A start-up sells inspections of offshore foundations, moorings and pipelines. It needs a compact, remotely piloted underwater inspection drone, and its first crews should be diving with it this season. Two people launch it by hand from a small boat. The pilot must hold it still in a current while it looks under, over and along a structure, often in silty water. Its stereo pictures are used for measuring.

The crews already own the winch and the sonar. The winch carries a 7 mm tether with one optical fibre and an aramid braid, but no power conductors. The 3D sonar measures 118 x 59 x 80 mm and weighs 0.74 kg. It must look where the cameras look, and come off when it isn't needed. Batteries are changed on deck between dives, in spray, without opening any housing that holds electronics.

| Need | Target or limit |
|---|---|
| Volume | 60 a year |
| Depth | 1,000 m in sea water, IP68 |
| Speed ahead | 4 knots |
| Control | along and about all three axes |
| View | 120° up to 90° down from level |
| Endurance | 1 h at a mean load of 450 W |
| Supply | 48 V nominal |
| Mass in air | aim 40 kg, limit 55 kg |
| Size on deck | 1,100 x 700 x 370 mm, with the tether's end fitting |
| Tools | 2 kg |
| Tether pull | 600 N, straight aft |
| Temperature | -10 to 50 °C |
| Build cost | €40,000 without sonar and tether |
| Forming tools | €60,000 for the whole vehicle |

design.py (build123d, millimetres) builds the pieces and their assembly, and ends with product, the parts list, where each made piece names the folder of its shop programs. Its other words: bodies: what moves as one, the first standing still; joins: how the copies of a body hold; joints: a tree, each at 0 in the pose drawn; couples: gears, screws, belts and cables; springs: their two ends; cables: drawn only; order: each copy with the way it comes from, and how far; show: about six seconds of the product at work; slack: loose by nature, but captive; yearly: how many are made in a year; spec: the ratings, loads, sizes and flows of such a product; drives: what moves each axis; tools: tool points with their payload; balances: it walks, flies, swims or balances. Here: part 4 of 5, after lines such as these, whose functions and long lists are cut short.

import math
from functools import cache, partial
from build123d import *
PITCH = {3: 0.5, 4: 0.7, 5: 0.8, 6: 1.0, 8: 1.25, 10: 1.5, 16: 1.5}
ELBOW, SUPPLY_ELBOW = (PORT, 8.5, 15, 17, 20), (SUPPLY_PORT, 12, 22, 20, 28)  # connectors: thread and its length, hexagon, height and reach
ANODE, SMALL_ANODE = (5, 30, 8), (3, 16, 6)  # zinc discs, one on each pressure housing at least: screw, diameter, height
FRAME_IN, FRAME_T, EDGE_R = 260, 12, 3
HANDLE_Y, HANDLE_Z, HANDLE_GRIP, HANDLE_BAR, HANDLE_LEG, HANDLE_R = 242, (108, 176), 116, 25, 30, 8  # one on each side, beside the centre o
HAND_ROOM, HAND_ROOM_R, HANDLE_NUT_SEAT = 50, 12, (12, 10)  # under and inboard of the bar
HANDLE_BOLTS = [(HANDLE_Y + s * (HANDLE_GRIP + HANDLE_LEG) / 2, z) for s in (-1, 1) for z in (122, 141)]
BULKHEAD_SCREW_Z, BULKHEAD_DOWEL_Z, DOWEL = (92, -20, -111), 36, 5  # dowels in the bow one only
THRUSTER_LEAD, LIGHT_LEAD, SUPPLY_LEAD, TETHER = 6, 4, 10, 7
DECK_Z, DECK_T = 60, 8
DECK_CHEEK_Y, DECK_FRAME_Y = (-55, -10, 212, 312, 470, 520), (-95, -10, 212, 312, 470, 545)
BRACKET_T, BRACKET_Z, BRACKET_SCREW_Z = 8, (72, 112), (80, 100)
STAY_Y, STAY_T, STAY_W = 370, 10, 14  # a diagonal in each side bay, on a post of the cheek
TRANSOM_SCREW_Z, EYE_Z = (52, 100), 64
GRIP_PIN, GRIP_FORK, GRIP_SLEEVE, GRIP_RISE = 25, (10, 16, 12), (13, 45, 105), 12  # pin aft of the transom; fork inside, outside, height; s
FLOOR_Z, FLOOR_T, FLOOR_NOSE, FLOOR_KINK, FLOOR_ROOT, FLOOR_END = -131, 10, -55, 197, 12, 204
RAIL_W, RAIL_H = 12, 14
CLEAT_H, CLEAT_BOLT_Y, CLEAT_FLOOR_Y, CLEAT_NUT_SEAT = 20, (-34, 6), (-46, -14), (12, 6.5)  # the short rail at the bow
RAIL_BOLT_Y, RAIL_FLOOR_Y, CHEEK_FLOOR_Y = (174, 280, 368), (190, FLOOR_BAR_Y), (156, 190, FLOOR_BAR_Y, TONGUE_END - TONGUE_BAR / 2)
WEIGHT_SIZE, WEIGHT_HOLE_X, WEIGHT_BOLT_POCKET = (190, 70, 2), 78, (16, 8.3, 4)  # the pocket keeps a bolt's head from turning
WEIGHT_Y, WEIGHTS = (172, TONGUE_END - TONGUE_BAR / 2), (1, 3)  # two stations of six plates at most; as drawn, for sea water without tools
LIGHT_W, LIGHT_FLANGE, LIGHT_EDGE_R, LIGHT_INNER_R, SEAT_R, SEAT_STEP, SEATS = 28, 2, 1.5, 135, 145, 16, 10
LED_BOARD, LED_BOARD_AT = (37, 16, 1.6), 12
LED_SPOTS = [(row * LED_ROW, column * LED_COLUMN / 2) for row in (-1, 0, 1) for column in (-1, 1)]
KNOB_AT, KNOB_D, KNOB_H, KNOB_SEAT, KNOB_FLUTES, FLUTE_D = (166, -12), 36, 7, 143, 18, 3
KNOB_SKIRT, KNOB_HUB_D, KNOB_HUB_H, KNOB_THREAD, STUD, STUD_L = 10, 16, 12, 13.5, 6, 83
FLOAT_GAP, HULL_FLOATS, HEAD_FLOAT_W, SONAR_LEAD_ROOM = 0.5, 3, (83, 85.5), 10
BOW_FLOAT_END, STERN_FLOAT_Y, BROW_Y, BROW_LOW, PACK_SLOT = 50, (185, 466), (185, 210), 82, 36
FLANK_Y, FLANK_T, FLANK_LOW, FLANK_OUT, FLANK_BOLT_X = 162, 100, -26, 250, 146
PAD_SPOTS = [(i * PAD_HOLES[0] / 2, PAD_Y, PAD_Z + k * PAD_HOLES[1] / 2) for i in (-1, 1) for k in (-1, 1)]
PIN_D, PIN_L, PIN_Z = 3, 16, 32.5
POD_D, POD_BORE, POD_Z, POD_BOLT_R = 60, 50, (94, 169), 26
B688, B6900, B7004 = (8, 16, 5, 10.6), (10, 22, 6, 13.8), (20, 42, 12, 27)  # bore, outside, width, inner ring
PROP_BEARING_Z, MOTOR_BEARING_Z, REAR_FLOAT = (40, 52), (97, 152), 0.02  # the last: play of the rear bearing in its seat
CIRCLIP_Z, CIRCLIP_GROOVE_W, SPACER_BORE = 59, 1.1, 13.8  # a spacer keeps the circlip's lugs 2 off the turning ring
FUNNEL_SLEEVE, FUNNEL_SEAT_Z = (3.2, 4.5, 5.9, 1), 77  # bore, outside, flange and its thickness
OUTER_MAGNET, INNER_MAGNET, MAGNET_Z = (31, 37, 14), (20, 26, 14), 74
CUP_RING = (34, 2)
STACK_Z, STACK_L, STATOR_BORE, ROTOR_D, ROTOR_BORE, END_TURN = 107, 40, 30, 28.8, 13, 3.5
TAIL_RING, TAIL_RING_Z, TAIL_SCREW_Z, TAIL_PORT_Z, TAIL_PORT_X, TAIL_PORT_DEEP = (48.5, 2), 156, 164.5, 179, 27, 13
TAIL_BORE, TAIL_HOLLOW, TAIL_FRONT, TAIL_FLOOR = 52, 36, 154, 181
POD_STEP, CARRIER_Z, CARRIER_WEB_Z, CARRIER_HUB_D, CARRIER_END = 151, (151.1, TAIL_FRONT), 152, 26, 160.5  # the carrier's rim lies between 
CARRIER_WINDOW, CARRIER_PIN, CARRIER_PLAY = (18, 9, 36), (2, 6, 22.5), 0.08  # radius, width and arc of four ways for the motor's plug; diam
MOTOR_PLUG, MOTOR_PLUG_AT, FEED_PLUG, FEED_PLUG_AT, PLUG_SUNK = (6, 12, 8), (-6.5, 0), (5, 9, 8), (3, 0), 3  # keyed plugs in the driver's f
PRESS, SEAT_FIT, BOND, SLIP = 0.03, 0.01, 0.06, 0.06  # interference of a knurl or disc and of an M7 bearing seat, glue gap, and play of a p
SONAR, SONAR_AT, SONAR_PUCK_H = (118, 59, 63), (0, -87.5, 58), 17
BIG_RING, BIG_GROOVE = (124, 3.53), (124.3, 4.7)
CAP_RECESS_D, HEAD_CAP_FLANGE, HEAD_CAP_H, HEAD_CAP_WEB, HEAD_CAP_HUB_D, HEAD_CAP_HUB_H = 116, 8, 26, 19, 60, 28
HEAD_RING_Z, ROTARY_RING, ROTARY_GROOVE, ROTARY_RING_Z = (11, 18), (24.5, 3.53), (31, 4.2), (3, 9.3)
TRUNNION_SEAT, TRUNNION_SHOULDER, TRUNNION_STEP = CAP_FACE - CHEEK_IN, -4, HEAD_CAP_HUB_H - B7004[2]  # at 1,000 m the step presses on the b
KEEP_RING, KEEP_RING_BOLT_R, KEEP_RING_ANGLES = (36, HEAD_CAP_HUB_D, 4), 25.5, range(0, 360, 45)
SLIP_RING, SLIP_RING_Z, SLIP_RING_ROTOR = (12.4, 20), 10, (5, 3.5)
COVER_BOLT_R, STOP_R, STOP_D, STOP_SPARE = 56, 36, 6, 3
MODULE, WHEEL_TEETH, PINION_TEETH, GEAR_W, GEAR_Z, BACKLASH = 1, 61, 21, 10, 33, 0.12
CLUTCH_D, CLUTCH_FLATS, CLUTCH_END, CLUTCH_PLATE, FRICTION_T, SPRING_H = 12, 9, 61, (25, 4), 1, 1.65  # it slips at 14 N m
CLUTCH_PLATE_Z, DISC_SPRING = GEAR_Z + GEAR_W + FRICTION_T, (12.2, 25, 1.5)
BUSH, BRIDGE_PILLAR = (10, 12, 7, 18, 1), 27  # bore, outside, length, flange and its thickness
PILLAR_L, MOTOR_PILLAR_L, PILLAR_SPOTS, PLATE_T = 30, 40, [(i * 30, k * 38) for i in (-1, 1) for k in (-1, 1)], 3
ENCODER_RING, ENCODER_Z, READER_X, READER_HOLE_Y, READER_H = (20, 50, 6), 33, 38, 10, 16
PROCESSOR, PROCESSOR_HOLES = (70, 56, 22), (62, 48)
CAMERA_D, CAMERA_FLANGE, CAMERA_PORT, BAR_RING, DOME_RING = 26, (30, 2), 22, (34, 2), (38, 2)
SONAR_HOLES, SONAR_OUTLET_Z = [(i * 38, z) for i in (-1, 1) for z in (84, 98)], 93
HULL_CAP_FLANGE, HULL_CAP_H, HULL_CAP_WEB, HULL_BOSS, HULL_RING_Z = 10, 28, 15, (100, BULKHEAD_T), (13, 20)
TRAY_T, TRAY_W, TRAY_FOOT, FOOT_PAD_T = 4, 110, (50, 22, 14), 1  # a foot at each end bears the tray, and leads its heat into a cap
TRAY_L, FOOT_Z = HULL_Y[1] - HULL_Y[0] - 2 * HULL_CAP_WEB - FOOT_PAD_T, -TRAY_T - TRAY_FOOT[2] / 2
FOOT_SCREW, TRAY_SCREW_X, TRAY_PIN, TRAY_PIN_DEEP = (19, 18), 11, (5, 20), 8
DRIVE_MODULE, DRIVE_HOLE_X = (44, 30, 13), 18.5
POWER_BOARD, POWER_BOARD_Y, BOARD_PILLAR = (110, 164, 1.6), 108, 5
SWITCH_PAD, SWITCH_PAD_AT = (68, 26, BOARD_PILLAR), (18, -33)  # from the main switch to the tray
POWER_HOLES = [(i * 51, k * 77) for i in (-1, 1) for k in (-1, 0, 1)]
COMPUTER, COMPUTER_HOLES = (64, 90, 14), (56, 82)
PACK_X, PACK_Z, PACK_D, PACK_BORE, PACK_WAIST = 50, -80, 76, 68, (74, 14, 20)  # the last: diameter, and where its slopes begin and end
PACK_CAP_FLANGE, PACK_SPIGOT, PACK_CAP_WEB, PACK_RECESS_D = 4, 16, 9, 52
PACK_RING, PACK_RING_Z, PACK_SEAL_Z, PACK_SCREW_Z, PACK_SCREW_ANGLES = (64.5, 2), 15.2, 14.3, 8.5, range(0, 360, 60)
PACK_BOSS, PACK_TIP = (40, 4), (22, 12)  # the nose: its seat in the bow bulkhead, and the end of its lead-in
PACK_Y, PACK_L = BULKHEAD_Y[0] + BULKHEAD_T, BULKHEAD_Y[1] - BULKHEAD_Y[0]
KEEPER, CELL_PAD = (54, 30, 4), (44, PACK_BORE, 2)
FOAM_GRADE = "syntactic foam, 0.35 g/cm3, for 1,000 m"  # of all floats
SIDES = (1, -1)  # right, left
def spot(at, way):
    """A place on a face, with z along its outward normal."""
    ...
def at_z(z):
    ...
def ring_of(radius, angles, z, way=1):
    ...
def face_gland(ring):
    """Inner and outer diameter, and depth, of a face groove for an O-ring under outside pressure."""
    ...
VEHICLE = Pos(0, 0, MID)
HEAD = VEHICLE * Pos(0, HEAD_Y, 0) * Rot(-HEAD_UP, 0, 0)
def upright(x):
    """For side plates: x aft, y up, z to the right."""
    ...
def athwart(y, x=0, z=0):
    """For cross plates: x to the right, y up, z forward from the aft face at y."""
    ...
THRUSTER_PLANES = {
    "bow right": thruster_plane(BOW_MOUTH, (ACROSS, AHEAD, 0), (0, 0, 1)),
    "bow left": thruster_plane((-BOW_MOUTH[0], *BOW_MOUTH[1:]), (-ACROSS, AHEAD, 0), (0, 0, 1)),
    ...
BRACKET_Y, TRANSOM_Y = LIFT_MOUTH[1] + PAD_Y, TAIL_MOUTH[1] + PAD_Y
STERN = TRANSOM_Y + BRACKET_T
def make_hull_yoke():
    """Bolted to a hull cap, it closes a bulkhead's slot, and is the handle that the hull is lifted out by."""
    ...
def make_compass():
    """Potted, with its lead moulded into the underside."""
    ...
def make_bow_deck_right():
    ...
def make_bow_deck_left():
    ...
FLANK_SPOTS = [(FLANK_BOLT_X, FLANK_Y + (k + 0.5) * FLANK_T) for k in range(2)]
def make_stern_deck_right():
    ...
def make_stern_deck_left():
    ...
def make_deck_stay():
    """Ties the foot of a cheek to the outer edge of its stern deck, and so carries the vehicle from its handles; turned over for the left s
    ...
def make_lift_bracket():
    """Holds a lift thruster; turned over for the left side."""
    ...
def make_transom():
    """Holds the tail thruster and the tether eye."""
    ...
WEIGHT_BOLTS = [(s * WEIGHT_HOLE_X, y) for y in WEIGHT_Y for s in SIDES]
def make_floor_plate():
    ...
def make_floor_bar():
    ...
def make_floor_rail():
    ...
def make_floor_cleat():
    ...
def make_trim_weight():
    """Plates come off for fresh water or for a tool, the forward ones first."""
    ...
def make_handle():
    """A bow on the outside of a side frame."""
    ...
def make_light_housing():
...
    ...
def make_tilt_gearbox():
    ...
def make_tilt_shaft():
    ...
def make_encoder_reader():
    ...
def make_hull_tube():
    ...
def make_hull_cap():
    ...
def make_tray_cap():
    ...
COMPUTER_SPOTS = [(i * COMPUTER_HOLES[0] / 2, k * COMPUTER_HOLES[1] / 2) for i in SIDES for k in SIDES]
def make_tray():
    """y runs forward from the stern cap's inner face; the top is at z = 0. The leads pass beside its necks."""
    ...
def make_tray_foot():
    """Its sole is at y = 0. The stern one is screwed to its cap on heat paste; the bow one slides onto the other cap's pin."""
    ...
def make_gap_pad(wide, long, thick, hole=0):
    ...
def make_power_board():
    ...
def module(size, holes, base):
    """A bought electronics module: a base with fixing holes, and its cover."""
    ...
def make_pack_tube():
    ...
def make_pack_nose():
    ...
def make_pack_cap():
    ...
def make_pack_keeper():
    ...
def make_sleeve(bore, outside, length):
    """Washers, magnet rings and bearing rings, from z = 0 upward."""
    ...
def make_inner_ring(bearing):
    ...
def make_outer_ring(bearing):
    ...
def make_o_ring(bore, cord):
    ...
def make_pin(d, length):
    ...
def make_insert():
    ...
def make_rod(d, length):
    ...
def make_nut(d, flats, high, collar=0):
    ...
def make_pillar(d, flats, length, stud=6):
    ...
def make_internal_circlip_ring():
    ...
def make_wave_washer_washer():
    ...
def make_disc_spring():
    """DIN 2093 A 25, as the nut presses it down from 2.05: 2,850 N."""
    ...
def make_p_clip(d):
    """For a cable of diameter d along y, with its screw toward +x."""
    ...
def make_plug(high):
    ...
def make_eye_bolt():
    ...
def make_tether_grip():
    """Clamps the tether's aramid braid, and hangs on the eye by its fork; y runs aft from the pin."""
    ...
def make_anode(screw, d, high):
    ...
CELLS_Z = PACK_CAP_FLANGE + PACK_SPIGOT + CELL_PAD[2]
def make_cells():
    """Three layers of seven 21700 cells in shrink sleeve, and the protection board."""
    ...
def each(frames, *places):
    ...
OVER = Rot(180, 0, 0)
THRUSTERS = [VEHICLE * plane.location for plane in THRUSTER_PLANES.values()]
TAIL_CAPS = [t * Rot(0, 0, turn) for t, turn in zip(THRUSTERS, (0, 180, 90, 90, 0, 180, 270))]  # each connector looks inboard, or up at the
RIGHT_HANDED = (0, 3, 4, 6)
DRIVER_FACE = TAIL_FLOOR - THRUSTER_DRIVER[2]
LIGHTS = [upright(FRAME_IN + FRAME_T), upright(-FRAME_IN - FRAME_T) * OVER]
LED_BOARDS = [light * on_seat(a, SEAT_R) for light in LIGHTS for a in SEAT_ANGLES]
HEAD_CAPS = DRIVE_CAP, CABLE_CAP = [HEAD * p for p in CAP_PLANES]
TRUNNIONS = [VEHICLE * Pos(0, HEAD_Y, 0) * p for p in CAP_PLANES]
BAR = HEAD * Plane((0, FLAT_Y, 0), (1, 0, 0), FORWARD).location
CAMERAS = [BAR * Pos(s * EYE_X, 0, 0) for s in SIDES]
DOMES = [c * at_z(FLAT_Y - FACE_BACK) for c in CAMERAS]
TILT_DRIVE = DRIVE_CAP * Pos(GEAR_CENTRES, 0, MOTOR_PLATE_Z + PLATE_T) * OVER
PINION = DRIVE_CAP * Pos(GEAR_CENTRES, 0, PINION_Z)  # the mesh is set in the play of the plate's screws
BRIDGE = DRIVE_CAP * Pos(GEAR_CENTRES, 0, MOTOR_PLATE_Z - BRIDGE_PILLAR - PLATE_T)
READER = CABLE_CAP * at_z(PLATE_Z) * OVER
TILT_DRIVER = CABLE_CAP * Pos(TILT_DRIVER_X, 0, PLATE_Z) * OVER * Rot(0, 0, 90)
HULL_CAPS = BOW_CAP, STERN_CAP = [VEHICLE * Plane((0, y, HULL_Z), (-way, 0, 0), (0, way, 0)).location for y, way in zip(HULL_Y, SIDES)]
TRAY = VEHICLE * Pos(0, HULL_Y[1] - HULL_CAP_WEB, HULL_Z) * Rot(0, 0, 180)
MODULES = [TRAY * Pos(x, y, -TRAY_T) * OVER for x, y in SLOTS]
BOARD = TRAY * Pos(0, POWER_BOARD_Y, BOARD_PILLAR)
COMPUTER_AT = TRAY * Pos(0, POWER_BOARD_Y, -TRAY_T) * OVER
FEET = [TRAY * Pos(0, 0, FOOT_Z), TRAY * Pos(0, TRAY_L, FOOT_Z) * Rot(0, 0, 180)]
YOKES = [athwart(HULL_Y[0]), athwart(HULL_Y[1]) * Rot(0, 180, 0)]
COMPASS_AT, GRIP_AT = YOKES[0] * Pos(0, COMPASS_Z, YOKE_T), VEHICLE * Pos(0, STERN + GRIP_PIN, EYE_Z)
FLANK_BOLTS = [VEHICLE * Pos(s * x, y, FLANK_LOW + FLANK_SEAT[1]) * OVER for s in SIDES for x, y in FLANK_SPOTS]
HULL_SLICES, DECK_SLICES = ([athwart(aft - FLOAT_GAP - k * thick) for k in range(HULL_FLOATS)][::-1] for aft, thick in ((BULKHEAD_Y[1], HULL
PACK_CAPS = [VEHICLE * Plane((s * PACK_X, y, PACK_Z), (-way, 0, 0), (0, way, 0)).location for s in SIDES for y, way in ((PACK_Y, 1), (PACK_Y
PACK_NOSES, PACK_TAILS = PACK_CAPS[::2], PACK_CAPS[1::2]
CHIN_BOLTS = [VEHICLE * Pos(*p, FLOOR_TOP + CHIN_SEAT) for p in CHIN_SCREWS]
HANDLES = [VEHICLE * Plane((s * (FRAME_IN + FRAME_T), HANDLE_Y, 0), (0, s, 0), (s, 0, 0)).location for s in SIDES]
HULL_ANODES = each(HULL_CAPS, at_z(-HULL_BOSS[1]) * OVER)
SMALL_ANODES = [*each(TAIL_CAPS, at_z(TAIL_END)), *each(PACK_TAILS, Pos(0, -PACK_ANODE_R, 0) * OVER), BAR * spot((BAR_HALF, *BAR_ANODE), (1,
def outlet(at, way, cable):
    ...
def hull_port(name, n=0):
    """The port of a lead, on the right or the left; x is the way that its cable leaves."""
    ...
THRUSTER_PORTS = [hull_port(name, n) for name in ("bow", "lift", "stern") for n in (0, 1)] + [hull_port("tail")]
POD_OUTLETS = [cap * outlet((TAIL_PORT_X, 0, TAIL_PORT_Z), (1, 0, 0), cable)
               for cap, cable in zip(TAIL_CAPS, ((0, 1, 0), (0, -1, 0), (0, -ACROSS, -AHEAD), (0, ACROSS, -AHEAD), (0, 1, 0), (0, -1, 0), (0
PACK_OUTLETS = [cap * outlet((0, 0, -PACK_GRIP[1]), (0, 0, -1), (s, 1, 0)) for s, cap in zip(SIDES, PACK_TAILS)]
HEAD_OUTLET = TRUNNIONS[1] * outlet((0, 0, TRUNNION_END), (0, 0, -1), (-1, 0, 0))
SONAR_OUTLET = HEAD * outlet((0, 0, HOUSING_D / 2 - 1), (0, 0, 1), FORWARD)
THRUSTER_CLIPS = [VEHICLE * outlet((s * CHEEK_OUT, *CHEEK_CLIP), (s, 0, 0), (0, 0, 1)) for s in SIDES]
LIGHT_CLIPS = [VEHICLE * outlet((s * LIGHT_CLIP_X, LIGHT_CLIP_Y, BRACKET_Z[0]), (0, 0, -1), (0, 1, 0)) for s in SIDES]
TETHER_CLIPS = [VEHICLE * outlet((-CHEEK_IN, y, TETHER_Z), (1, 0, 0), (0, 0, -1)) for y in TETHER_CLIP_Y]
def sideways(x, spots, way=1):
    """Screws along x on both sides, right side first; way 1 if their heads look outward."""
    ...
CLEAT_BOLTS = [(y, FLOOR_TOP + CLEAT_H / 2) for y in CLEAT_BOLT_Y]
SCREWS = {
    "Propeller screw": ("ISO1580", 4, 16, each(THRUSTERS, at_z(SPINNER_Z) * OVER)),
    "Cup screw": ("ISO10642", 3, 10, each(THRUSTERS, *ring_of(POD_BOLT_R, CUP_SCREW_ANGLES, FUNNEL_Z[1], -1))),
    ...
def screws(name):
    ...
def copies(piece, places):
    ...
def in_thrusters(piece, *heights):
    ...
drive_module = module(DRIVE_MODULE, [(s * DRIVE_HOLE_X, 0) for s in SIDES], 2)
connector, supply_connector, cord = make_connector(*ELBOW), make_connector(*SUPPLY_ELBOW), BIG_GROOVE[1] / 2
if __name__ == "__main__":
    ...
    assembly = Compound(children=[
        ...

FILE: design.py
        *copies(make_hull_yoke(), YOKES),  # Hull yoke
        COMPASS_AT * make_compass(),  # Compass-1
        VEHICLE * at_z(DECK_Z) * make_bow_deck_right(),  # Bow deck right-1
        VEHICLE * at_z(DECK_Z) * make_bow_deck_left(),  # Bow deck left-1
        VEHICLE * at_z(DECK_Z) * make_stern_deck_right(),  # Stern deck right-1
        VEHICLE * at_z(DECK_Z) * make_stern_deck_left(),  # Stern deck left-1
        *copies(make_deck_stay(), [athwart(STAY_Y + STAY_T / 2), athwart(STAY_Y - STAY_T / 2) * Rot(0, 180, 0)]),  # Deck stay
        *copies(make_lift_bracket(), [athwart(BRACKET_Y + BRACKET_T), athwart(BRACKET_Y) * Rot(0, 180, 0)]),  # Lift bracket
        athwart(STERN) * make_transom(),  # Transom-1
        VEHICLE * outlet((0, STERN, EYE_Z), (0, 1, 0), (0, 0, 1)) * make_eye_bolt(),  # Tether eye-1
        athwart(TRANSOM_Y, z=EYE_Z) * make_nut(8, 13, 4),  # Tether eye nut-1
        GRIP_AT * make_tether_grip(),  # Tether grip-1
        GRIP_AT * spot((-GRIP_FORK[1] / 2, 0, 0), (-1, 0, 0)) * make_nut(6, 10, 5.2, 1.8),  # Grip nut-1
        *copies(make_p_clip(TETHER), TETHER_CLIPS),  # Tether cable clip
        VEHICLE * at_z(FLOOR_Z) * make_floor_plate(),  # Floor plate-1
        VEHICLE * at_z(FLOOR_Z) * make_floor_bar(),  # Floor bar-1
        *copies(make_floor_rail(), [upright(FRAME_IN - RAIL_W), upright(-FRAME_IN)]),  # Floor rail
        *copies(make_floor_cleat(), [upright(FRAME_IN - RAIL_W), upright(-FRAME_IN)]),  # Floor cleat
        *copies(make_nut(5, 8, 4.7, 1.5), sideways(FRAME_IN + FRAME_T - CLEAT_NUT_SEAT[1], CLEAT_BOLTS)),  # Cleat nut
        *copies(make_trim_weight(), [VEHICLE * Pos(0, y, FLOOR_Z - (k + 1) * WEIGHT_SIZE[2]) for y, count in zip(WEIGHT_Y, WEIGHTS) for k in range(count)]),  # Trim weight
        *copies(make_nut(5, 8, 4.7, 1.5), [VEHICLE * Pos(*p, FLOOR_Z - WEIGHTS[k // 2] * WEIGHT_SIZE[2]) * OVER for k, p in enumerate(WEIGHT_BOLTS)]),  # Weight nut
        *copies(make_anode(*ANODE), HULL_ANODES),  # Anode
        *copies(make_anode(*SMALL_ANODE), SMALL_ANODES),  # Small anode
        *copies(make_p_clip(THRUSTER_LEAD), THRUSTER_CLIPS),  # Thruster cable clip
        *copies(make_p_clip(LIGHT_LEAD), LIGHT_CLIPS),  # Light cable clip
        *copies(make_handle(), HANDLES),  # Handle
        *copies(make_nut(5, 8, 4.7, 1.5), sideways(FRAME_IN + FRAME_T + HANDLE_BAR - HANDLE_NUT_SEAT[1], HANDLE_BOLTS)),  # Handle nut
        *copies(make_light_housing(), LIGHTS),  # Light housing
        *copies(make_led_board(), LED_BOARDS),  # LED board
        *copies(make_led(), each(LED_BOARDS, *[Pos(*p, LED_BOARD[2]) for p in LED_SPOTS])),  # LED
        *copies(make_potting(), LIGHTS),  # Light potting
        *copies(make_light_cover(), each(LIGHTS, at_z(0.3))),  # Light cover
        VEHICLE * make_bow_shell_right(),  # Bow shell right-1
        VEHICLE * make_bow_shell_left(),  # Bow shell left-1
        VEHICLE * make_stern_shell_right(),  # Stern shell right-1
        VEHICLE * make_stern_shell_left(),  # Stern shell left-1
        VEHICLE * make_bow_float_right(),  # Bow float right-1
        VEHICLE * make_bow_float_left(),  # Bow float left-1
        VEHICLE * make_stern_float_right(),  # Stern float right-1
        VEHICLE * make_stern_float_left(),  # Stern float left-1
        *copies(make_hull_float(), HULL_SLICES),  # Hull float
        *copies(make_deck_float(), DECK_SLICES),  # Deck float
        *copies(make_flank_float(), [athwart(y + s * FLANK_T / 2) * Rot(0, 90 - 90 * s, 0) for s in SIDES for _, y in FLANK_SPOTS]),  # Flank float
        athwart(BROW_Y[1]) * make_brow_float(),  # Brow float-1
        *copies(make_chin_float(), [upright(0), upright(-BAY)]),  # Chin float
        *copies(make_sleeve(6.4, 18, 1.6), FLANK_BOLTS + CHIN_BOLTS),  # Float washer
        VEHICLE * make_deck_cover(),  # Deck cover-1
        VEHICLE * make_tail_cowl(),  # Tail cowl-1
        *copies(make_rod(STUD, STUD_L), [VEHICLE * Pos(s * KNOB_AT[0], KNOB_AT[1], DECK_Z + STUD_L) for s in SIDES]),  # Knob stud
        *copies(make_knob(), [VEHICLE * Pos(s * KNOB_AT[0], KNOB_AT[1], KNOB_SEAT) for s in SIDES]),  # Knob
        *in_thrusters(make_duct()),  # Duct
        *in_thrusters(make_duct_tail()),  # Duct tail
        *copies(make_insert(), each(THRUSTERS, *[spot(p, (0, 1, 0)) for p in PAD_SPOTS])),  # Pad insert
        *copies(make_propeller_right(), [t for k, t in enumerate(THRUSTERS) if k in RIGHT_HANDED]),  # Propeller right
        *copies(make_propeller_left(), [t for k, t in enumerate(THRUSTERS) if k not in RIGHT_HANDED]),  # Propeller left
        *in_thrusters(make_spinner()),  # Spinner
        *copies(make_pin(PIN_D, PIN_L), each(THRUSTERS, spot((0, -PIN_L / 2, PIN_Z), (0, 1, 0)))),  # Drive pin
        *in_thrusters(make_propeller_shaft()),  # Propeller shaft
        *in_thrusters(make_funnel()),  # Funnel
        *in_thrusters(make_inner_ring(B688), *PROP_BEARING_Z),  # Propeller bearing inner
        *in_thrusters(make_outer_ring(B688), *PROP_BEARING_Z),  # Propeller bearing outer
        *in_thrusters(make_bearing_spacer(), PROP_BEARING_Z[0] + B688[2]),  # Bearing spacer
        *in_thrusters(make_circlip_spacer(), PROP_BEARING_Z[1] + B688[2]),  # Circlip spacer
        *in_thrusters(make_internal_circlip_ring(), CIRCLIP_Z),  # Bore circlip
        *copies(make_funnel_sleeve(), each(THRUSTERS, *ring_of(POD_BOLT_R, STRUT_ANGLES, FUNNEL_SEAT_Z))),  # Funnel sleeve
        *in_thrusters(make_follower()),  # Follower
        *in_thrusters(make_sleeve(*OUTER_MAGNET), MAGNET_Z),  # Follower magnet
        *in_thrusters(make_barrier_cup()),  # Barrier cup
        *in_thrusters(make_o_ring(*CUP_RING), POD_Z[0] + face_gland(CUP_RING)[2] / 2),  # Cup O-ring
        *in_thrusters(make_sleeve(*INNER_MAGNET), MAGNET_Z),  # Driver magnet
        *in_thrusters(make_driver_hub()),  # Driver hub
        *in_thrusters(make_motor_shaft()),  # Motor shaft
        *in_thrusters(make_inner_ring(B6900), *MOTOR_BEARING_Z),  # Motor bearing inner
        *in_thrusters(make_outer_ring(B6900), *MOTOR_BEARING_Z),  # Motor bearing outer
        *in_thrusters(make_stator()),  # Thruster stator
        *in_thrusters(make_sleeve(ROTOR_BORE, ROTOR_D, STACK_L), STACK_Z),  # Thruster rotor
        *in_thrusters(make_pod()),  # Pod
        *copies(make_tail_cap(), TAIL_CAPS),  # Tail cap
        *copies(make_bearing_carrier(), TAIL_CAPS),  # Bearing carrier
        *copies(make_thruster_driver(), each(TAIL_CAPS, at_z(TAIL_FLOOR))),  # Thruster driver
        *copies(make_keyed_plug(MOTOR_PLUG), each(TAIL_CAPS, Pos(*MOTOR_PLUG_AT, DRIVER_FACE + PLUG_SUNK))),  # Motor plug
        *copies(make_keyed_plug(FEED_PLUG), each(TAIL_CAPS, Pos(*FEED_PLUG_AT, DRIVER_FACE + PLUG_SUNK))),  # Feed plug
        *copies(make_pin(*CARRIER_PIN[:2]), each(TAIL_CAPS, Pos(*CARRIER_PIN_AT, CARRIER_WEB_Z))),  # Carrier pin
        *in_thrusters(make_wave_washer_washer(), MOTOR_BEARING_Z[1] + B6900[2]),  # Wave washer
        *in_thrusters(make_o_ring(*TAIL_RING), TAIL_RING_Z + 0.7 * TAIL_RING[1]),  # Tail O-ring
        *copies(connector, POD_OUTLETS),  # Pod connector
        HEAD * Plane((0, 0, 0), FORWARD, (-1, 0, 0)).location * make_head_housing(),  # Head housing-1
        *copies(make_head_cap(), HEAD_CAPS),  # Head cap
        *copies(make_o_ring(*BIG_RING), each(HEAD_CAPS, *[at_z(z + cord) for z in HEAD_RING_Z])),  # Head O-ring
        *copies(make_o_ring(*ROTARY_RING), each(HEAD_CAPS, *[at_z(z + ROTARY_GROOVE[1] / 2) for z in ROTARY_RING_Z])),  # Trunnion seal
        *copies(make_inner_ring(B7004), each(HEAD_CAPS, at_z(TRUNNION_STEP))),  # Trunnion bearing inner
        *copies(make_outer_ring(B7004), each(HEAD_CAPS, at_z(TRUNNION_STEP))),  # Trunnion bearing outer
        *copies(make_bearing_retainer(), each(HEAD_CAPS, at_z(HEAD_CAP_HUB_H))),  # Bearing retainer
        TRUNNIONS[0] * make_drive_trunnion(),  # Drive trunnion-1
        TRUNNIONS[1] * make_cable_trunnion(),  # Cable trunnion-1
        HEAD_OUTLET * connector,  # Trunnion connector-1
        TRUNNIONS[1] * at_z(SLIP_RING_Z + SLIP_RING[1]) * make_rod(*SLIP_RING),  # Slip ring-1
        CABLE_CAP * at_z(SLIP_RING_Z + SLIP_RING[1] + SLIP_RING_ROTOR[1]) * make_rod(*SLIP_RING_ROTOR),  # Slip ring rotor-1
        *copies(make_pin(STOP_D, 14), each(HEAD_CAPS, Pos(STOP_R, 0, -7))),  # Head stop pin
        DRIVE_CAP * at_z(GEAR_Z) * make_tilt_wheel(),  # Tilt wheel-1
        *copies(make_sleeve(CLUTCH_D + 0.2, 24, FRICTION_T), each([DRIVE_CAP], at_z(GEAR_Z - FRICTION_T), at_z(GEAR_Z + GEAR_W))),  # Clutch friction washer
        DRIVE_CAP * at_z(CLUTCH_PLATE_Z) * make_clutch_plate(),  # Clutch plate-1
        DRIVE_CAP * at_z(CLUTCH_PLATE_Z + CLUTCH_PLATE[1]) * make_disc_spring(),  # Clutch disc spring-1
        DRIVE_CAP * at_z(CLUTCH_PLATE_Z + CLUTCH_PLATE[1] + SPRING_H) * make_nut(CLUTCH_D, 18, 10.8),  # Clutch nut-1
        PINION * make_tilt_pinion(),  # Tilt pinion-1
        TILT_DRIVE * make_tilt_gearbox(),  # Tilt gear motor-1
        TILT_DRIVE * make_tilt_shaft(),  # Tilt motor shaft-1
        *copies(make_pillar(4, 7, BRIDGE_PILLAR, 8), [TILT_DRIVE * Pos(*p, PLATE_T) for p in MOTOR_HOLES[:2]]),  # Bridge pillar
        BRIDGE * make_pinion_bridge(),  # Pinion bridge-1
        BRIDGE * at_z(PLATE_T) * make_bush(),  # Pinion bush-1
        *copies(make_pillar(4, 7, MOTOR_PILLAR_L), [DRIVE_CAP * Pos(*p, HEAD_CAP_WEB) for p in PILLAR_SPOTS]),  # Motor pillar
        *copies(make_pillar(4, 7, PILLAR_L), [CABLE_CAP * Pos(*p, HEAD_CAP_WEB) for p in PILLAR_SPOTS]),  # Head pillar
        DRIVE_CAP * at_z(MOTOR_PLATE_Z) * make_motor_plate(),  # Motor plate-1
        CABLE_CAP * at_z(PLATE_Z) * make_processor_plate(),  # Processor plate-1
        CABLE_CAP * at_z(PLATE_Z + PLATE_T) * module(PROCESSOR, PROCESSOR_SPOTS, 3),  # Mapping processor-1
        TILT_DRIVER * module(DRIVE_MODULE, [(s * DRIVE_HOLE_X, 0) for s in SIDES], 3),  # Tilt driver-1
        TRUNNIONS[1] * at_z(ENCODER_Z) * make_sleeve(ENCODER_RING[0] + BOND, *ENCODER_RING[1:]),  # Tilt encoder ring-1
        READER * make_encoder_reader(),  # Tilt encoder reader-1
        BAR * make_camera_bar(),  # Camera bar-1
        *copies(make_o_ring(*BAR_RING), each(CAMERAS, at_z(face_gland(BAR_RING)[2] / 2))),  # Camera bar O-ring
        *copies(make_camera(), CAMERAS),  # Camera
        *copies(make_o_ring(*DOME_RING), each(DOMES, at_z(-face_gland(DOME_RING)[2] / 2))),  # Dome O-ring
        *copies(make_dome(), DOMES),  # Dome window
        *copies(make_dome_ring(), DOMES),  # Dome ring
        HEAD * make_faceplate(),  # Faceplate-1
        HEAD * make_sonar_bracket(),  # Sonar bracket-1
        HEAD * Pos(SONAR_AT) * make_sonar(),  # Sonar-1
        SONAR_OUTLET * connector,  # Sonar connector-1
        *copies(make_upper_head_float(), [HEAD * Plane((x, 0, 0), (0, 1, 0), (1, 0, 0)).location for x in (SONAR_LEAD_ROOM, -HEAD_FLOAT_W[0])]),  # Upper head float

        *copies(make_lower_head_float(), [HEAD * Plane((x, 0, 0), (0, 1, 0), (1, 0, 0)).location for x in (0, -HEAD_FLOAT_W[1])]),  # Lower head float
        HEAD * make_upper_drum_cover(),  # Upper drum cover-1
        HEAD * make_lower_drum_cover(),  # Lower drum cover-1
        BOW_CAP * at_z(HULL_CAP_FLANGE) * make_hull_tube(),  # Hull tube-1
        BOW_CAP * make_hull_cap(),  # Hull cap-1
        STERN_CAP * make_tray_cap(),  # Tray cap-1
        *copies(make_o_ring(*BIG_RING), each(HULL_CAPS, *[at_z(z + cord) for z in HULL_RING_Z])),  # Hull O-ring
        *copies(connector, THRUSTER_PORTS),  # Hull connector
        *copies(connector, [hull_port("light", n) for n in (0, 1)]),  # Light connector
        *copies(supply_connector, [hull_port("supply", n) for n in (0, 1)]),  # Supply connector
        hull_port("head") * connector,  # Head connector-1
        hull_port("compass") * connector,  # Compass connector-1
        hull_port("tether") * connector,  # Tether connector-1
        hull_port("vent") * make_plug(10),  # Vent plug-1
        hull_port("switch") * make_plug(20),  # Power switch-1
        hull_port("depth") * make_plug(14),  # Depth sensor-1
        TRAY * make_tray(),  # Tray-1
        *copies(make_tray_foot(), FEET),  # Tray foot
        BOW_CAP * Pos(0, FOOT_Z, HULL_CAP_WEB - TRAY_PIN_DEEP) * make_pin(*TRAY_PIN),  # Tray pin-1
        BOW_CAP * Pos(0, FOOT_Z, HULL_CAP_WEB) * make_gap_pad(TRAY_FOOT[0], TRAY_FOOT[2], FOOT_PAD_T, TRAY_PIN[0]),  # Foot pad-1
        BOARD * Pos(*SWITCH_PAD_AT, -BOARD_PILLAR) * make_gap_pad(*SWITCH_PAD),  # Switch pad-1
        *copies(drive_module, MODULES[:2]),  # Light driver
        MODULES[2] * drive_module,  # Network switch-1
        *copies(make_pillar(3, 5.5, BOARD_PILLAR), [BOARD * Pos(*p, -BOARD_PILLAR) for p in POWER_HOLES]),  # Board pillar
        BOARD * make_power_board(),  # Power board-1
        COMPUTER_AT * module(COMPUTER, COMPUTER_SPOTS, 2),  # Vehicle computer-1
        *copies(make_pack_tube(), each(PACK_NOSES, at_z(PACK_CAP_FLANGE))),  # Pack tube
        *copies(make_pack_nose(), PACK_NOSES),  # Pack nose
        *copies(make_pack_cap(), PACK_TAILS),  # Pack cap
        *copies(make_plug(12), each(PACK_NOSES, at_z(-PACK_TIP[1]) * OVER)),  # Relief valve
        *copies(make_o_ring(*PACK_RING), each(PACK_CAPS, at_z(PACK_RING_Z + 0.7 * PACK_RING[1]))),  # Pack O-ring
        *copies(make_cells(), each(PACK_NOSES, at_z(CELLS_Z))),  # Battery
        *copies(make_sleeve(*CELL_PAD), each(PACK_CAPS, at_z(CELLS_Z - CELL_PAD[2]))),  # Battery pad
        *copies(supply_connector, PACK_OUTLETS),  # Pack connector
        athwart(PACK_Y + PACK_L + KEEPER[2], z=PACK_Z) * make_pack_keeper(),  # Pack keeper-1
        *screws("Propeller screw"),  # Propeller screw
        *screws("Cup screw"),  # Cup screw
        *screws("Driver screw"),  # Driver screw
        *screws("Funnel screw"),  # Funnel screw
        *screws("Duct screw"),  # Duct screw
        *screws("Tail cap screw"),  # Tail cap screw
        *screws("Level pad screw"),  # Level pad screw
        *screws("Upright pad screw"),  # Upright pad screw
        *screws("LED board screw"),  # LED board screw
        *screws("Light screw"),  # Light screw
        *screws("Side frame screw"),  # Side frame screw
        *screws("Deck screw"),  # Deck screw
        *screws("Stay foot screw"),  # Stay foot screw
        *screws("Stay head screw"),  # Stay head screw
        *screws("Transom screw"),  # Transom screw
        *screws("Cheek screw"),  # Cheek screw
        *screws("Trunnion screw"),  # Trunnion screw
        *screws("Cheek stop screw"),  # Cheek stop screw
        *screws("Clip screw"),  # Clip screw
        *screws("Anode screw"),  # Anode screw
        *screws("Small anode screw"),  # Small anode screw
        *screws("Rail screw"),  # Rail screw
        *screws("Floor screw"),  # Floor screw
        *screws("Weight bolt"),  # Weight bolt
        *screws("Chin screw"),  # Chin screw
        *screws("Float screw"),  # Float screw
        *screws("Shell screw"),  # Shell screw
        *screws("Cover screw"),  # Cover screw
        *screws("Deck cover screw"),  # Deck cover screw
        *screws("Handle screw"),  # Handle screw
        *screws("Head cap screw"),  # Head cap screw
        *screws("Retainer screw"),  # Retainer screw
        *screws("Drum cover screw"),  # Drum cover screw
        *screws("Camera bar screw"),  # Camera bar screw
        *screws("Dome ring screw"),  # Dome ring screw
        *screws("Faceplate screw"),  # Faceplate screw
        *screws("Sonar bracket screw"),  # Sonar bracket screw
        *screws("Sonar screw"),  # Sonar screw
        *screws("Plate screw"),  # Plate screw
        *screws("Tilt motor screw"),  # Tilt motor screw
        *screws("Bridge screw"),  # Bridge screw
        *screws("Pinion set screw"),  # Pinion set screw
        *screws("Reader screw"),  # Reader screw
        *screws("Processor screw"),  # Processor screw
        *screws("Tilt driver screw"),  # Tilt driver screw
        *screws("Hull cap screw"),  # Hull cap screw
        *screws("Yoke screw"),  # Yoke screw
        *screws("Hull screw"),  # Hull screw
        *screws("Compass screw"),  # Compass screw
        *screws("Foot screw"),  # Foot screw
        *screws("Cleat screw"),  # Cleat screw
        *screws("Grip screw"),  # Grip screw
        *screws("Tray screw"),  # Tray screw
        *screws("Module screw"),  # Module screw
        *screws("Power board screw"),  # Power board screw
        *screws("Computer screw"),  # Computer screw
        *screws("Pack screw"),  # Pack screw
        *screws("Keeper screw"),  # Keeper screw
    ])


# ---------------------------------------------------------------- product

BLACK_ANODISED, CARBON, BLACK_NYLON = "#17191d anodised aluminium", "#23262c paint", "#141519 plastic"
ALU, STAINLESS = "aluminium 6061-T6", "stainless steel 316"


def made(material, finish, *names):
    return {name: {"folder": name.lower().replace(" ", "_"), "material": material, "finish": finish} for name in names}


def bought(name, material, finish, grams=None, threads=None):
    return {"bought": name, "material": material, "finish": finish, **({"grams": grams} if grams else {}), **({"threads": threads} if threads else {})}


def thread(male, d, start, end, pitch=None):
    return {"male": male, "d": d, "pitch": pitch or PITCH[d], "from": list(start), "to": list(end)}


def stainless(name):
    return bought(name, STAINLESS, "stainless steel")


def o_ring(ring):
    return bought(f"ORING {ring[0]}x{ring[1]}", "rubber NBR", "black rubber")


def pillar(d, length, grams, stud=6):
    return bought(f"male-female hexagon standoff M{d} x {length} + {stud}, brass", "brass", "nickel", grams,
                  [thread(True, d, (0, 0, 0), (0, 0, -stud)), thread(False, d, (0, 0, length), (0, 0, length - min(7, length - 1)))])


def in_port(name, material, finish, grams, size=ELBOW):
    return bought(name, material, finish, grams, [thread(True, size[0], (0, 0, 0), (0, 0, -size[1]))])


def elbow(ways, grams=24, size=ELBOW):
    return in_port(f"bulkhead connector M{size[0]} x 1.5 with face seal, locking swivel elbow and cable plug, 300 bar, {ways}", "stainless steel 316 and neoprene", "black rubber", grams, size)


THRUSTER_MOTOR = "frameless brushless motor 50 x 40, bore 13, 48 V, 400 W, 1.3 N m at 3000 rpm, Hall sensors"
TILT_MOTOR_NAME = "DC tilt motor with self-locking worm stage, 24 V, 10 rpm, 3.5 N m, 8 mm D shaft"
COUPLING = "magnetic coupling, 8 poles, neodymium Halbach rings 26 x 20 and 37 x 31, 14 long, epoxy encapsulated, slips at 2.8 N m"
ENCODER = "magnetic encoder ring and reader 50, bore 20, absolute 18 bit"
CAPSULE = "capsule slip ring 12.4 x 20, 12 ways, 240 V 2 A, for Ethernet and power"
ANGULAR = "stainless angular contact ball bearing S7004 AC, 20 x 42 x 12, rings and balls of 440C, passivated, marine grease, static rating 5 kN"

PIECES = {
    **made("HDPE", "#15161a plastic", "Side frame right", "Side frame left", "Floor plate", "Floor bar", "Handle", "Faceplate"),
    **made("acetal (POM)", BLACK_NYLON, "Cheek right", "Cheek left", "Bow bulkhead", "Stern bulkhead", "Hull yoke", "Deck stay", "Floor rail", "Floor cleat", "Funnel", "Bearing spacer", "Circlip spacer", "Knob", "Spinner"),
    **made(ALU, BLACK_ANODISED, "Bow deck right", "Bow deck left", "Stern deck right", "Stern deck left", "Lift bracket", "Transom", "Light housing", "Pod", "Tail cap", "Bearing carrier",
           "Head housing", "Head cap", "Camera bar", "Dome ring", "Hull tube", "Hull cap", "Tray cap", "Pack tube", "Pack nose", "Pack cap", "Pack keeper"),
    **made("aluminium 5052-H32", "aluminium", "Motor plate", "Processor plate", "Pinion bridge"),
    **made(ALU, "aluminium", "Bearing retainer", "Driver hub", "Tray", "Tray foot"),
    **made("aluminium 5052-H32", BLACK_ANODISED, "Sonar bracket"),
    **made("PA12", CARBON, "Bow shell right", "Bow shell left", "Stern shell right", "Stern shell left", "Deck cover", "Tail cowl", "Upper drum cover", "Lower drum cover"),
    **made("PA6-GF30", BLACK_NYLON, "Duct", "Duct tail", "Propeller right", "Propeller left"),
    **made(FOAM_GRADE, "#1b1c20 plastic", "Bow float right", "Bow float left", "Stern float right", "Stern float left", "Hull float", "Deck float", "Brow float", "Chin float", "Flank float", "Upper head float", "Lower head float"),
    **made(STAINLESS, "stainless steel", "Trim weight", "Propeller shaft", "Follower", "Funnel sleeve", "Drive trunnion", "Cable trunnion", "Clutch plate"),
    **made("steel C45", "steel", "Motor shaft", "Tilt pinion"),
    **made("titanium grade 2", "titanium", "Barrier cup"),
    **made("phosphor bronze", "bronze", "Tilt wheel"),
    **made("PC", "clear", "Light cover"),
    **made("FR4", "#c9ced6 plastic", "LED board"),
    **made("FR4", "green", "Power board"),
    **{name: stainless(f"{standard} M{d}x{length}") for name, (standard, d, length, _) in SCREWS.items()},
    **{name: bought(f"ISO4762 M4x{SCREWS[name][2]}", STAINLESS, "blackened steel") for name in ("Faceplate screw", "Light screw")},
    **{name: stainless("ISO7040 M5") for name in ("Weight nut", "Handle nut", "Cleat nut")},
    "Grip nut": stainless("ISO7040 M6"),
    "Propeller screw": bought("slotted pan head screw ISO 1580 M4 x 16, stainless A4", STAINLESS, "stainless steel", 2.1, [thread(True, 4, (0, 0, 0), (0, 0, -SCREWS["Propeller screw"][2]))]),
    "Carrier pin": stainless(f"ISO2338 {CARRIER_PIN[0]}x{CARRIER_PIN[1]}"),
    "Wave washer": {**bought("wave spring washer for bearing 608, 21.6 x 17.8 x 0.3, 30 N", "spring steel", "blackened steel", 0.277), "flexible": True},
    "Motor plug": bought("keyed plug on the motor's lead, 3 x 20 A and 5 Hall wires, 100 V", "PA6", "white plastic", 1.2),
    "Feed plug": bought("keyed plug on the connector's lead, 2 x 20 A and a CAN pair, 100 V", "PA6", "yellow plastic", 0.9),
    "Float washer": bought("wide washer ISO 7093, 6.4 x 18 x 1.6, stainless", STAINLESS, "stainless steel", 2.8),
    "LED": bought("white power LED 7 x 7, 3 V 0.35 A", "ceramic and silicone", "#d8c860 plastic", 0.15),
    "Bulkhead dowel": stainless(f"ISO2338 {DOWEL}x16"),
    **{f"{name} cable clip": bought(f"nylon P-clip {d} mm, 10 wide, M4, black", "PA6", "black plastic", 0.6) for name, d in (("Thruster", THRUSTER_LEAD), ("Light", LIGHT_LEAD), ("Tether", TETHER))},
    **{name: elbow("300 V, 2 x 25 A and a CAN pair, key A") for name in ("Pod connector", "Hull connector")},
    **{name: elbow("300 V, 2 x 5 A and Ethernet, key B") for name in ("Head connector", "Trunnion connector", "Sonar connector")},
    "Light connector": elbow("300 V, 4 x 5 A, key C"),
    "Compass connector": elbow("300 V, 2 x 1 A and a CAN pair, key E"),
    "Compass": bought("potted three-axis compass 40 x 18 x 18, 1000 m, CAN, 24 V 0.3 W", "polyurethane resin", "black plastic", 14),
    "Tether grip": bought("cable termination for 7 mm aramid tether, with fork, 250 kg", "stainless steel 316 and polyurethane", "stainless steel", 50),
    "Tray pin": stainless(f"ISO2338 {TRAY_PIN[0]}x{TRAY_PIN[1]}"),
    "Foot pad": bought("thermal gap pad 50 x 14 x 1.5, pressed to 1, 6 W/mK", "silicone", "grey rubber", 2),
    "Switch pad": bought("insulating thermal gap pad 68 x 26 x 6, pressed to 5, 6 W/mK", "silicone", "grey rubber", 22),
    "Tether connector": elbow("optical, one single-mode fibre, key D"),
    **{name: elbow("300 V, 2 x 100 A", 70, SUPPLY_ELBOW) for name in ("Supply connector", "Pack connector")},
    **{f"Motor bearing {ring}": stainless("BEARING 6900") for ring in ("inner", "outer")},
    **{f"Propeller bearing {ring}": bought("full ceramic ball bearing 688, 8 x 16 x 5, open, PEEK cage, runs in water", "zirconia ceramic", "white plastic", grams) for ring, grams in (("inner", 1), ("outer", 2))},
    **{f"Trunnion bearing {ring}": bought(ANGULAR, "stainless steel 440C", "stainless steel", grams) for ring, grams in (("inner", 22), ("outer", 46))},
    "Slip ring": bought(CAPSULE, "plastic with gold contacts", "black plastic", 7),
    "Slip ring rotor": bought(CAPSULE, "plastic with gold contacts", "black plastic"),
    "Head stop pin": stainless(f"ISO2338 {STOP_D}x14"),
    "Drive pin": stainless(f"ISO2338 {PIN_D}x{PIN_L}"),
    "Tether eye nut": stainless("ISO4035 M8"),
    "Knob stud": stainless(f"ROD M{STUD}x{STUD_L}"),
    "Pad insert": {"bought": "INSERT M4x8"},
    "Tether eye": bought("eye bolt DIN580 M8, 140 kg, stainless A4", STAINLESS, "stainless steel", 47, [thread(True, 8, (0, 0, 0), (0, 0, -13))]),
    "Anode": bought("zinc disc anode 30 x 8", "zinc", "zinc", 35),
    "Small anode": bought("zinc disc anode 16 x 6", "zinc", "zinc", 7.8),
    "Light potting": bought("clear polyurethane potting resin", "polyurethane resin", "clear", 50),
    "Cup O-ring": o_ring(CUP_RING), "Tail O-ring": o_ring(TAIL_RING), "Head O-ring": o_ring(BIG_RING), "Hull O-ring": o_ring(BIG_RING),
    "Camera bar O-ring": o_ring(BAR_RING), "Dome O-ring": o_ring(DOME_RING), "Pack O-ring": o_ring(PACK_RING),
    "Trunnion seal": o_ring(ROTARY_RING),
    "Battery pad": bought("insulating silicone washer 44 x 68 x 2", "silicone", "grey rubber", 4),
    "Bore circlip": {**bought("bore circlip DIN 472 16 x 1, groove 16.8 x 1.1, stainless A4", STAINLESS, "stainless steel", 0.6), "flexible": True},
    "Follower magnet": bought(COUPLING, "neodymium", "black plastic", 33),
    "Driver magnet": bought(COUPLING, "neodymium", "nickel", 23),
    "Thruster stator": bought(THRUSTER_MOTOR, "laminated silicon steel and copper", "copper", 300),
    "Thruster rotor": bought(THRUSTER_MOTOR, "steel ring with neodymium magnets", "nickel", 136),
    "Pinion bush": bought("flanged plain bush 10 x 12 x 7, flange 18, plastic", "filled pa6 with solid lubricant", "dark grey plastic", 0.56),
    "Clutch friction washer": bought("friction washer 12.2 x 24 x 1", "phenolic laminate", "brown plastic", 0.5),
    "Clutch disc spring": bought("disc spring DIN 2093 A, 25 x 12.2 x 1.5, 2930 N", "spring steel", "blackened steel", 4.4),
    "Clutch nut": stainless(f"ISO4032 M{CLUTCH_D}x1"),
    "Tilt gear motor": bought(TILT_MOTOR_NAME, "zinc alloy", "zinc alloy", 390, [thread(False, 4, (*p, 0), (*p, -6)) for p in MOTOR_HOLES]),
    "Tilt motor shaft": bought(TILT_MOTOR_NAME, "steel", "steel", 19),
    "Tilt encoder ring": bought(ENCODER, "stainless steel 430", "stainless steel", 60),
    "Tilt encoder reader": bought(ENCODER, "zinc die casting", "zinc", 20),
    "Head pillar": pillar(4, PILLAR_L, 9.5), "Motor pillar": pillar(4, MOTOR_PILLAR_L, 13), "Bridge pillar": pillar(4, BRIDGE_PILLAR, 9, 8),
    "Board pillar": pillar(3, BOARD_PILLAR, 1.1),
    "Camera": bought("camera module, 4K video and 12 MP, wide lens, trigger input, 5 V 2 W", "aluminium", "#0d0f14 plastic", 30),
    "Dome window": bought("glass dome port 42 mm, 4 mm wall, flange 48 x 3, 1000 m", "glass", "clear", 30),
    "Sonar": bought("3D multibeam sonar 118 x 59 x 80, 1000 m, 24 V 20 W", "anodised aluminium", "#17191d paint", 740,
                    [thread(False, 4, (x, SONAR[1] / 2, z - SONAR_AT[2]), (x, SONAR[1] / 2 - 8, z - SONAR_AT[2])) for x, z in SONAR_HOLES]),
    "Mapping processor": bought("embedded GPU module on carrier, two camera inputs, Ethernet, leak input, 48 V 15 W, surge to 100 V, with 24 V and 5 V outputs", "aluminium", "black plastic", 120),
    "Tilt driver": bought("brushed motor driver module 24 V 3 A, current limit, encoder input", "aluminium", "blue plastic", 25),
    "Thruster driver": bought("brushless motor driver module 28 x 20 x 10 on an aluminium base, 100 V 20 A, supply current limited to 12 A, two keyed sockets, Hall inputs, CAN, trips on current, voltage and heat", "aluminium", "blue plastic", 14),
    "Light driver": bought("LED driver module on an aluminium base, 24 to 100 V in, 19 V 4 A out, keyed sockets, dimming and thermistor input", "aluminium", "red plastic", 30),
    "Network switch": bought("Ethernet switch module with fibre converter, 24 V 3 W", "aluminium", "grey plastic", 30),
    "Vehicle computer": bought("vehicle computer on a heat spreader, with inertial unit, current input, CAN and Ethernet, 24 V 8 W", "aluminium", "green", 80),
    "Vent plug": in_port("vent plug M10 x 1.5 with O-ring, 300 bar", STAINLESS, "stainless steel", 16),
    "Relief valve": in_port("pressure relief valve M10 x 1.5 with O-ring, opens at 1 bar inside, holds 300 bar outside", STAINLESS, "stainless steel", 17),
    "Power switch": in_port("pressure-proof on/off switch M10 x 1.5 with O-ring, 1000 m, 120 V 5 A", STAINLESS, "stainless steel", 22),
    "Depth sensor": in_port("depth and temperature sensor M10 x 1.5 with O-ring, 150 bar", STAINLESS, "stainless steel", 18),
    "Battery": bought("lithium-ion battery 7S3P 21700, 25.2 V 13.5 Ah, 80 A and 135 A for 10 s, with fuse, protection and thermistor", "lithium-ion cells in shrink sleeve", "blue plastic", 1500),
}


def run(name, first, last=None):
    return [f"{name}-{k}" for k in range(first, (last or first) + 1)]


def share(name, unit, count):
    """The copies of a piece in one of several like units, counted from 1."""
    return run(name, (unit - 1) * count + 1, unit * count)


def every(name):
    return run(name, 1, len(SCREWS[name][3]))


def point(place, *local):
    return [round(v, 3) for v in (place * Pos(*local)).position]


def way(place, *local):
    return [round(v, 6) for v in (place * Pos(*local)).position - place.position]


def put(names, source=None, travel=None):
    return {"put": [names] if isinstance(names, str) else names, **({"from": list(source), "travel": travel} if source else {})}


def group(name, *steps):
    return {"group": name, "steps": list(steps)}


def screw_in(names):
    """One step for each direction that these screws come from."""
    steps = {}
    for copy in names:
        name, _, k = copy.rpartition("-")
        *_, length, places = SCREWS[name]
        steps.setdefault((tuple(round(v, 4) + 0 for v in way(places[int(k) - 1], 0, 0, 1)), length + 12), []).append(copy)
    return [put(copies_, *step) for step, copies_ in steps.items()]


def propeller(n):
    same = [k for k in range(len(THRUSTERS)) if (k in RIGHT_HANDED) == (n - 1 in RIGHT_HANDED)]
    return f"Propeller {'right' if n - 1 in RIGHT_HANDED else 'left'}-{same.index(n - 1) + 1}"


def bearing(name, k):
    return [f"{name} bearing inner-{k}", f"{name} bearing outer-{k}"]


NUMBERED = list(enumerate(THRUSTER_PLANES, 1))
RIGHT, LEFT, AFT, ABOVE, BELOW = (1, 0, 0), (-1, 0, 0), (0, 1, 0), (0, 0, 1), (0, 0, -1)
HANDS = [(1, "right", RIGHT, LEFT), (2, "left", LEFT, RIGHT)]  # number, name, outboard, inboard


def thruster_steps(n, name):
    t = THRUSTERS[n - 1]
    tail, mouth = way(t, 0, 0, 1), way(t, 0, 0, -1)
    return group(
        f"{name} thruster",
        put(f"Pod-{n}"), put(bearing("Motor", 2 * n - 1), tail, 90), put(f"Thruster stator-{n}", tail, 80),
        group(f"{name} rotor", put(f"Motor shaft-{n}"), put(f"Thruster rotor-{n}", tail, 70)), put(f"@{name} rotor", tail, 110),
        group(f"{name} driver", put(f"Driver hub-{n}"), put(f"Driver magnet-{n}", mouth, 25)), put(f"@{name} driver", mouth, 30),  # pressed with an anvil on the shaft's open end
        put(bearing("Motor", 2 * n), tail, 25),
        group(f"{name} carrier", put(f"Bearing carrier-{n}"), put(f"Carrier pin-{n}", tail, 10), put(f"Wave washer-{n}", mouth, 15)), put(f"@{name} carrier", tail, 30),  # the motor's plug passes a window
        group(f"{name} tail", put(f"Tail cap-{n}"), put(f"Pod connector-{n}", way(POD_OUTLETS[n - 1], 0, 0, 1), 20), put(f"Thruster driver-{n}", mouth, 35), *screw_in(share("Driver screw", n, 2)),
              put(f"Tail O-ring-{n}", mouth, 15), put(f"Small anode-{n}", tail, 10), *screw_in(run("Small anode screw", n)), put([f"Feed plug-{n}", f"Motor plug-{n}"], mouth, 25)),
        put(f"@{name} tail", tail, 30), *screw_in(share("Tail cap screw", n, 4)),  # plugged in 45 off the pod, the lead coils as the cap goes home with a turn
        put(f"Cup O-ring-{n}", mouth, 30), put(f"Barrier cup-{n}", mouth, 35), *screw_in(share("Cup screw", n, 3)),
        group(f"{name} funnel", put(f"Funnel-{n}"), put(share("Funnel sleeve", n, 3), mouth, 25),
              group(f"{name} shaft", put(f"Propeller shaft-{n}"), put(bearing("Propeller", 2 * n - 1), mouth, 45), put(f"Bearing spacer-{n}", tail, 25), put(bearing("Propeller", 2 * n), tail, 20)),
              put(f"@{name} shaft", tail, 90), put(f"Circlip spacer-{n}", tail, 40), put(f"Bore circlip-{n}", tail, 40),
              group(f"{name} follower", put(f"Follower-{n}"), put(f"Follower magnet-{n}", tail, 25)), put(f"@{name} follower", tail, 35)),
        put(f"@{name} funnel", mouth, 35), *screw_in(share("Funnel screw", n, 3)), put(f"Drive pin-{n}", way(t, 0, 1, 0), 20),
        group(f"{name} duct", put(f"Duct-{n}"), put(f"Duct tail-{n}", tail, 35), put(share("Pad insert", n, 4), way(t, 0, 1, 0), 15)), put(f"@{name} duct", mouth, 80), *screw_in(share("Duct screw", n, len(DUCT_BOLT_ANGLES))),
        put(propeller(n), mouth, 45), put(f"Spinner-{n}", mouth, 20), *screw_in(run("Propeller screw", n)))


def head_cap_steps(n, trunnion_name, pillar_name):
    inward, outward = (way(HEAD_CAPS[n - 1], 0, 0, k) for k in SIDES)
    return [put(f"Head cap-{n}"), *[put(seal, inward, 40) for seal in share("Trunnion seal", n, 2) + share("Head O-ring", n, 2)], put(bearing("Trunnion", n), inward, 20), put(f"Head stop pin-{n}", outward, 20),
            put(f"Bearing retainer-{n}", inward, 10), *screw_in(share("Retainer screw", n, len(KEEP_RING_ANGLES))), put(trunnion_name, outward, 75), put(run(pillar_name, 1, 4), inward, 15)]


HEAD_AHEAD, HEAD_ABOVE, HEAD_BELOW = way(HEAD, *FORWARD), way(HEAD, *ABOVE), way(HEAD, *BELOW)
# The cable cap goes on last, once the leads of cameras, sonar and motor are plugged in at the housing's mouth.
HEAD_STEPS = group(
    "head", put("Head housing-1"), put("Sonar connector-1", HEAD_ABOVE, 20),
    group("camera bar", put("Camera bar-1"), put(run("Camera", 1, 2), way(HEAD, *AFT), 45), put(run("Camera bar O-ring", 1, 2), way(HEAD, *AFT), 10),
          put(f"Small anode-{len(SMALL_ANODES)}", RIGHT, 10), *screw_in(run("Small anode screw", len(SMALL_ANODES)))),
    put("@camera bar", HEAD_AHEAD, 20), *screw_in(every("Camera bar screw")),
    group("drive cap", *head_cap_steps(1, "Drive trunnion-1", "Motor pillar"),
          *[put(name, LEFT, 35) for name in ("Clutch friction washer-1", "Tilt wheel-1", "Clutch friction washer-2", "Clutch plate-1", "Clutch disc spring-1", "Clutch nut-1")],
          group("tilt drive", put(["Tilt gear motor-1", "Tilt motor shaft-1"]), put("Motor plate-1", RIGHT, 25), *screw_in(every("Tilt motor screw")), put("Tilt pinion-1", RIGHT, 25), *screw_in(every("Pinion set screw")),
                put(run("Bridge pillar", 1, 2), RIGHT, 15), group("bridge", put("Pinion bridge-1"), put("Pinion bush-1", LEFT, 10)), put("@bridge", RIGHT, 15), *screw_in(every("Bridge screw"))),
          put("@tilt drive", LEFT, 45), *screw_in(share("Plate screw", 1, 4))),
    put("@drive cap", RIGHT, 100), *screw_in(share("Head cap screw", 1, 6)),
    group("cable cap", *head_cap_steps(2, "Cable trunnion-1", "Head pillar"), put(["Slip ring-1", "Slip ring rotor-1"], RIGHT, 40), put("Trunnion connector-1", LEFT, 20), put("Tilt encoder ring-1", RIGHT, 30),
          group("processor", put("Processor plate-1"), put(["Tilt driver-1", "Tilt encoder reader-1"], LEFT, 15), *screw_in(every("Tilt driver screw") + every("Reader screw")),
                put("Mapping processor-1", RIGHT, 15), *screw_in(every("Processor screw"))),
          put("@processor", RIGHT, 30), *screw_in(share("Plate screw", 2, 4))),
    put("@cable cap", LEFT, 90), *screw_in(share("Head cap screw", 2, 6)),
    *[put(run(name, 1, 2), HEAD_AHEAD, 35) for name in ("Dome O-ring", "Dome window", "Dome ring")], *screw_in(every("Dome ring screw")),
    put("Sonar bracket-1", HEAD_ABOVE, 30), *screw_in(every("Sonar bracket screw")), put("Sonar-1", HEAD_AHEAD, 50), *screw_in(every("Sonar screw")),
    put("Faceplate-1", HEAD_AHEAD, 40), *screw_in(every("Faceplate screw")),
    group("upper cover", put("Upper drum cover-1"), put(run("Upper head float", 1, 2), HEAD_BELOW, 140)), put("@upper cover", HEAD_ABOVE, 100),
    *[put(name, HEAD_BELOW, 100) for name in (*run("Lower head float", 1, 2), "Lower drum cover-1")], *screw_in(every("Drum cover screw")))

# The hull is built on the bench. The wired tray goes in first; the bow cap's leads are plugged in at the tube's mouth.
# For service: deck cover and cowl off, deck floats out, leads unplugged, four screws out, and it lifts by its yokes. The tray then draws out with the stern cap.
HULL_STEPS = group(
    "hull", put("Hull tube-1"),
    group("stern cap", put("Tray cap-1"), put("Anode-2", AFT, 15), *screw_in(run("Anode screw", 2)),
          put([*run("Hull connector", 5, 7), *run("Supply connector", 1, 2), "Tether connector-1", "Depth sensor-1", "Power switch-1"], AFT, 25),
          *[put(name, FORWARD, 25) for name in run("Hull O-ring", 3, 4)], put("Tray foot-1", FORWARD, 30), *screw_in(every("Tray screw")),
          group("tray", put("Tray-1"), put("Tray foot-2", BELOW, 20), *screw_in(share("Foot screw", 2, 2)),
                put(run("Light driver", 1, 2) + ["Network switch-1", "Vehicle computer-1"], BELOW, 20), *screw_in(every("Module screw") + every("Computer screw")),
                put(run("Board pillar", 1, 6) + ["Switch pad-1"], ABOVE, 15), put("Power board-1", ABOVE, 20), *screw_in(every("Power board screw"))),
          put("@tray", ABOVE, 20), put(share("Foot screw", 1, 2), ABOVE, 100)),
    put("@stern cap", AFT, 250), *screw_in(share("Hull cap screw", 2, 6)),
    group("bow cap", put("Hull cap-1"), put("Anode-1", FORWARD, 15), *screw_in(run("Anode screw", 1)), put("Tray pin-1", AFT, 15), put("Foot pad-1", AFT, 20),
          put([*run("Hull connector", 1, 4), *run("Light connector", 1, 2), "Head connector-1", "Compass connector-1", "Vent plug-1"], FORWARD, 25), *[put(name, AFT, 25) for name in run("Hull O-ring", 1, 2)]),
    put("@bow cap", FORWARD, 30), *screw_in(share("Hull cap screw", 1, 6)),
    put(run("Hull yoke", 1, 2), ABOVE, 40), *screw_in(every("Yoke screw")), put("Compass-1", FORWARD, 15), *screw_in(every("Compass screw")))


def cheek_steps(n, side, out, inward):
    tether = [put(run("Tether cable clip", 1, 2), inward, 10), *screw_in(every("Clip screw")[-2:])] * (side == "left")
    return group(f"{side} cheek", put(f"Cheek {side}-1"), put([f"Bow deck {side}-1", f"Stern deck {side}-1", f"Lift bracket-{n}"], out, 20),
                 *screw_in(share("Deck screw", n, len(DECK_CHEEK_Y + BRACKET_SCREW_Z))), put(f"Knob stud-{n}", ABOVE, 20), *tether,
                 put(f"Deck stay-{n}", out, 20), *screw_in(run("Stay foot screw", n) + run("Stay head screw", n)),
                 put(f"Thruster cable clip-{n}", out, 10), *screw_in(run("Clip screw", n)))


def flank_steps(n):
    return [*[put(name, BELOW, 150) for name in share("Flank float", n, 2)], put(share("Float washer", n, 2), BELOW, 30), *screw_in(share("Float screw", n, 2))]


def side_steps(n, side, out, inward):
    # The light's cover is taped on first, as the resin's mould; here it follows the resin
    boards = [step for k in range((n - 1) * SEATS + 1, n * SEATS + 1) for out_ in [way(LED_BOARDS[k - 1], 0, 0, 1)] for step in (
        group(f"LED board {k}", put(f"LED board-{k}"), put(share("LED", k, len(LED_SPOTS)), out_, 5)), put(f"@LED board {k}", out_, 15), *screw_in(share("LED board screw", k, 2)))]
    return [group(f"{side} side", put(f"Side frame {side}-1"),
                  group(f"{side} light", put(f"Light housing-{n}"), *boards, {"put": [f"Light potting-{n}"], "in_place": "poured"}, put(f"Light cover-{n}", inward, 35)),
                  put(f"@{side} light", out, 20), *screw_in(share("Light screw", n, 9)), put([f"Floor rail-{n}", f"Floor cleat-{n}"], inward, 20),
                  *screw_in(share("Rail screw", n, len(RAIL_BOLT_Y)) + share("Cleat screw", n, 2)), put(share("Cleat nut", n, 2), out, 15),
                  put(f"Handle-{n}", out, 20), *screw_in(share("Handle screw", n, 4)), put(share("Handle nut", n, 4), out, 20)),
            put(f"@{side} side", out, 70), *screw_in(share("Side frame screw", n, len(DECK_FRAME_Y + BRACKET_SCREW_Z)))]


def pack_steps(n):
    return [group(f"pack {n}", put(f"Pack tube-{n}"), put(f"Battery-{n}", AFT, 250), put(f"Battery pad-{2 * n - 1}", FORWARD, 25), put(f"Battery pad-{2 * n}", AFT, 25),
                  group(f"pack {n} nose", put(f"Pack nose-{n}"), put(f"Pack O-ring-{2 * n - 1}", AFT, 15), put(f"Relief valve-{n}", FORWARD, 15)), put(f"@pack {n} nose", FORWARD, 25),
                  group(f"pack {n} tail", put(f"Pack cap-{n}"), put(f"Pack O-ring-{2 * n}", FORWARD, 15), put(f"Small anode-{len(THRUSTERS) + n}", AFT, 20),
                        *screw_in(run("Small anode screw", len(THRUSTERS) + n)), put(f"Pack connector-{n}", AFT, 20)), put(f"@pack {n} tail", AFT, 25),
                  *screw_in(share("Pack screw", n, 2 * len(PACK_SCREW_ANGLES)))), put(f"@pack {n}", AFT, 500)]


def weight_steps(n):
    first = sum(WEIGHTS[:n - 1])
    return [*screw_in(share("Weight bolt", n, 2)), *[put(plate, BELOW, 25) for plate in run("Trim weight", first + 1, first + WEIGHTS[n - 1])], put(share("Weight nut", n, 2), BELOW, 15)]
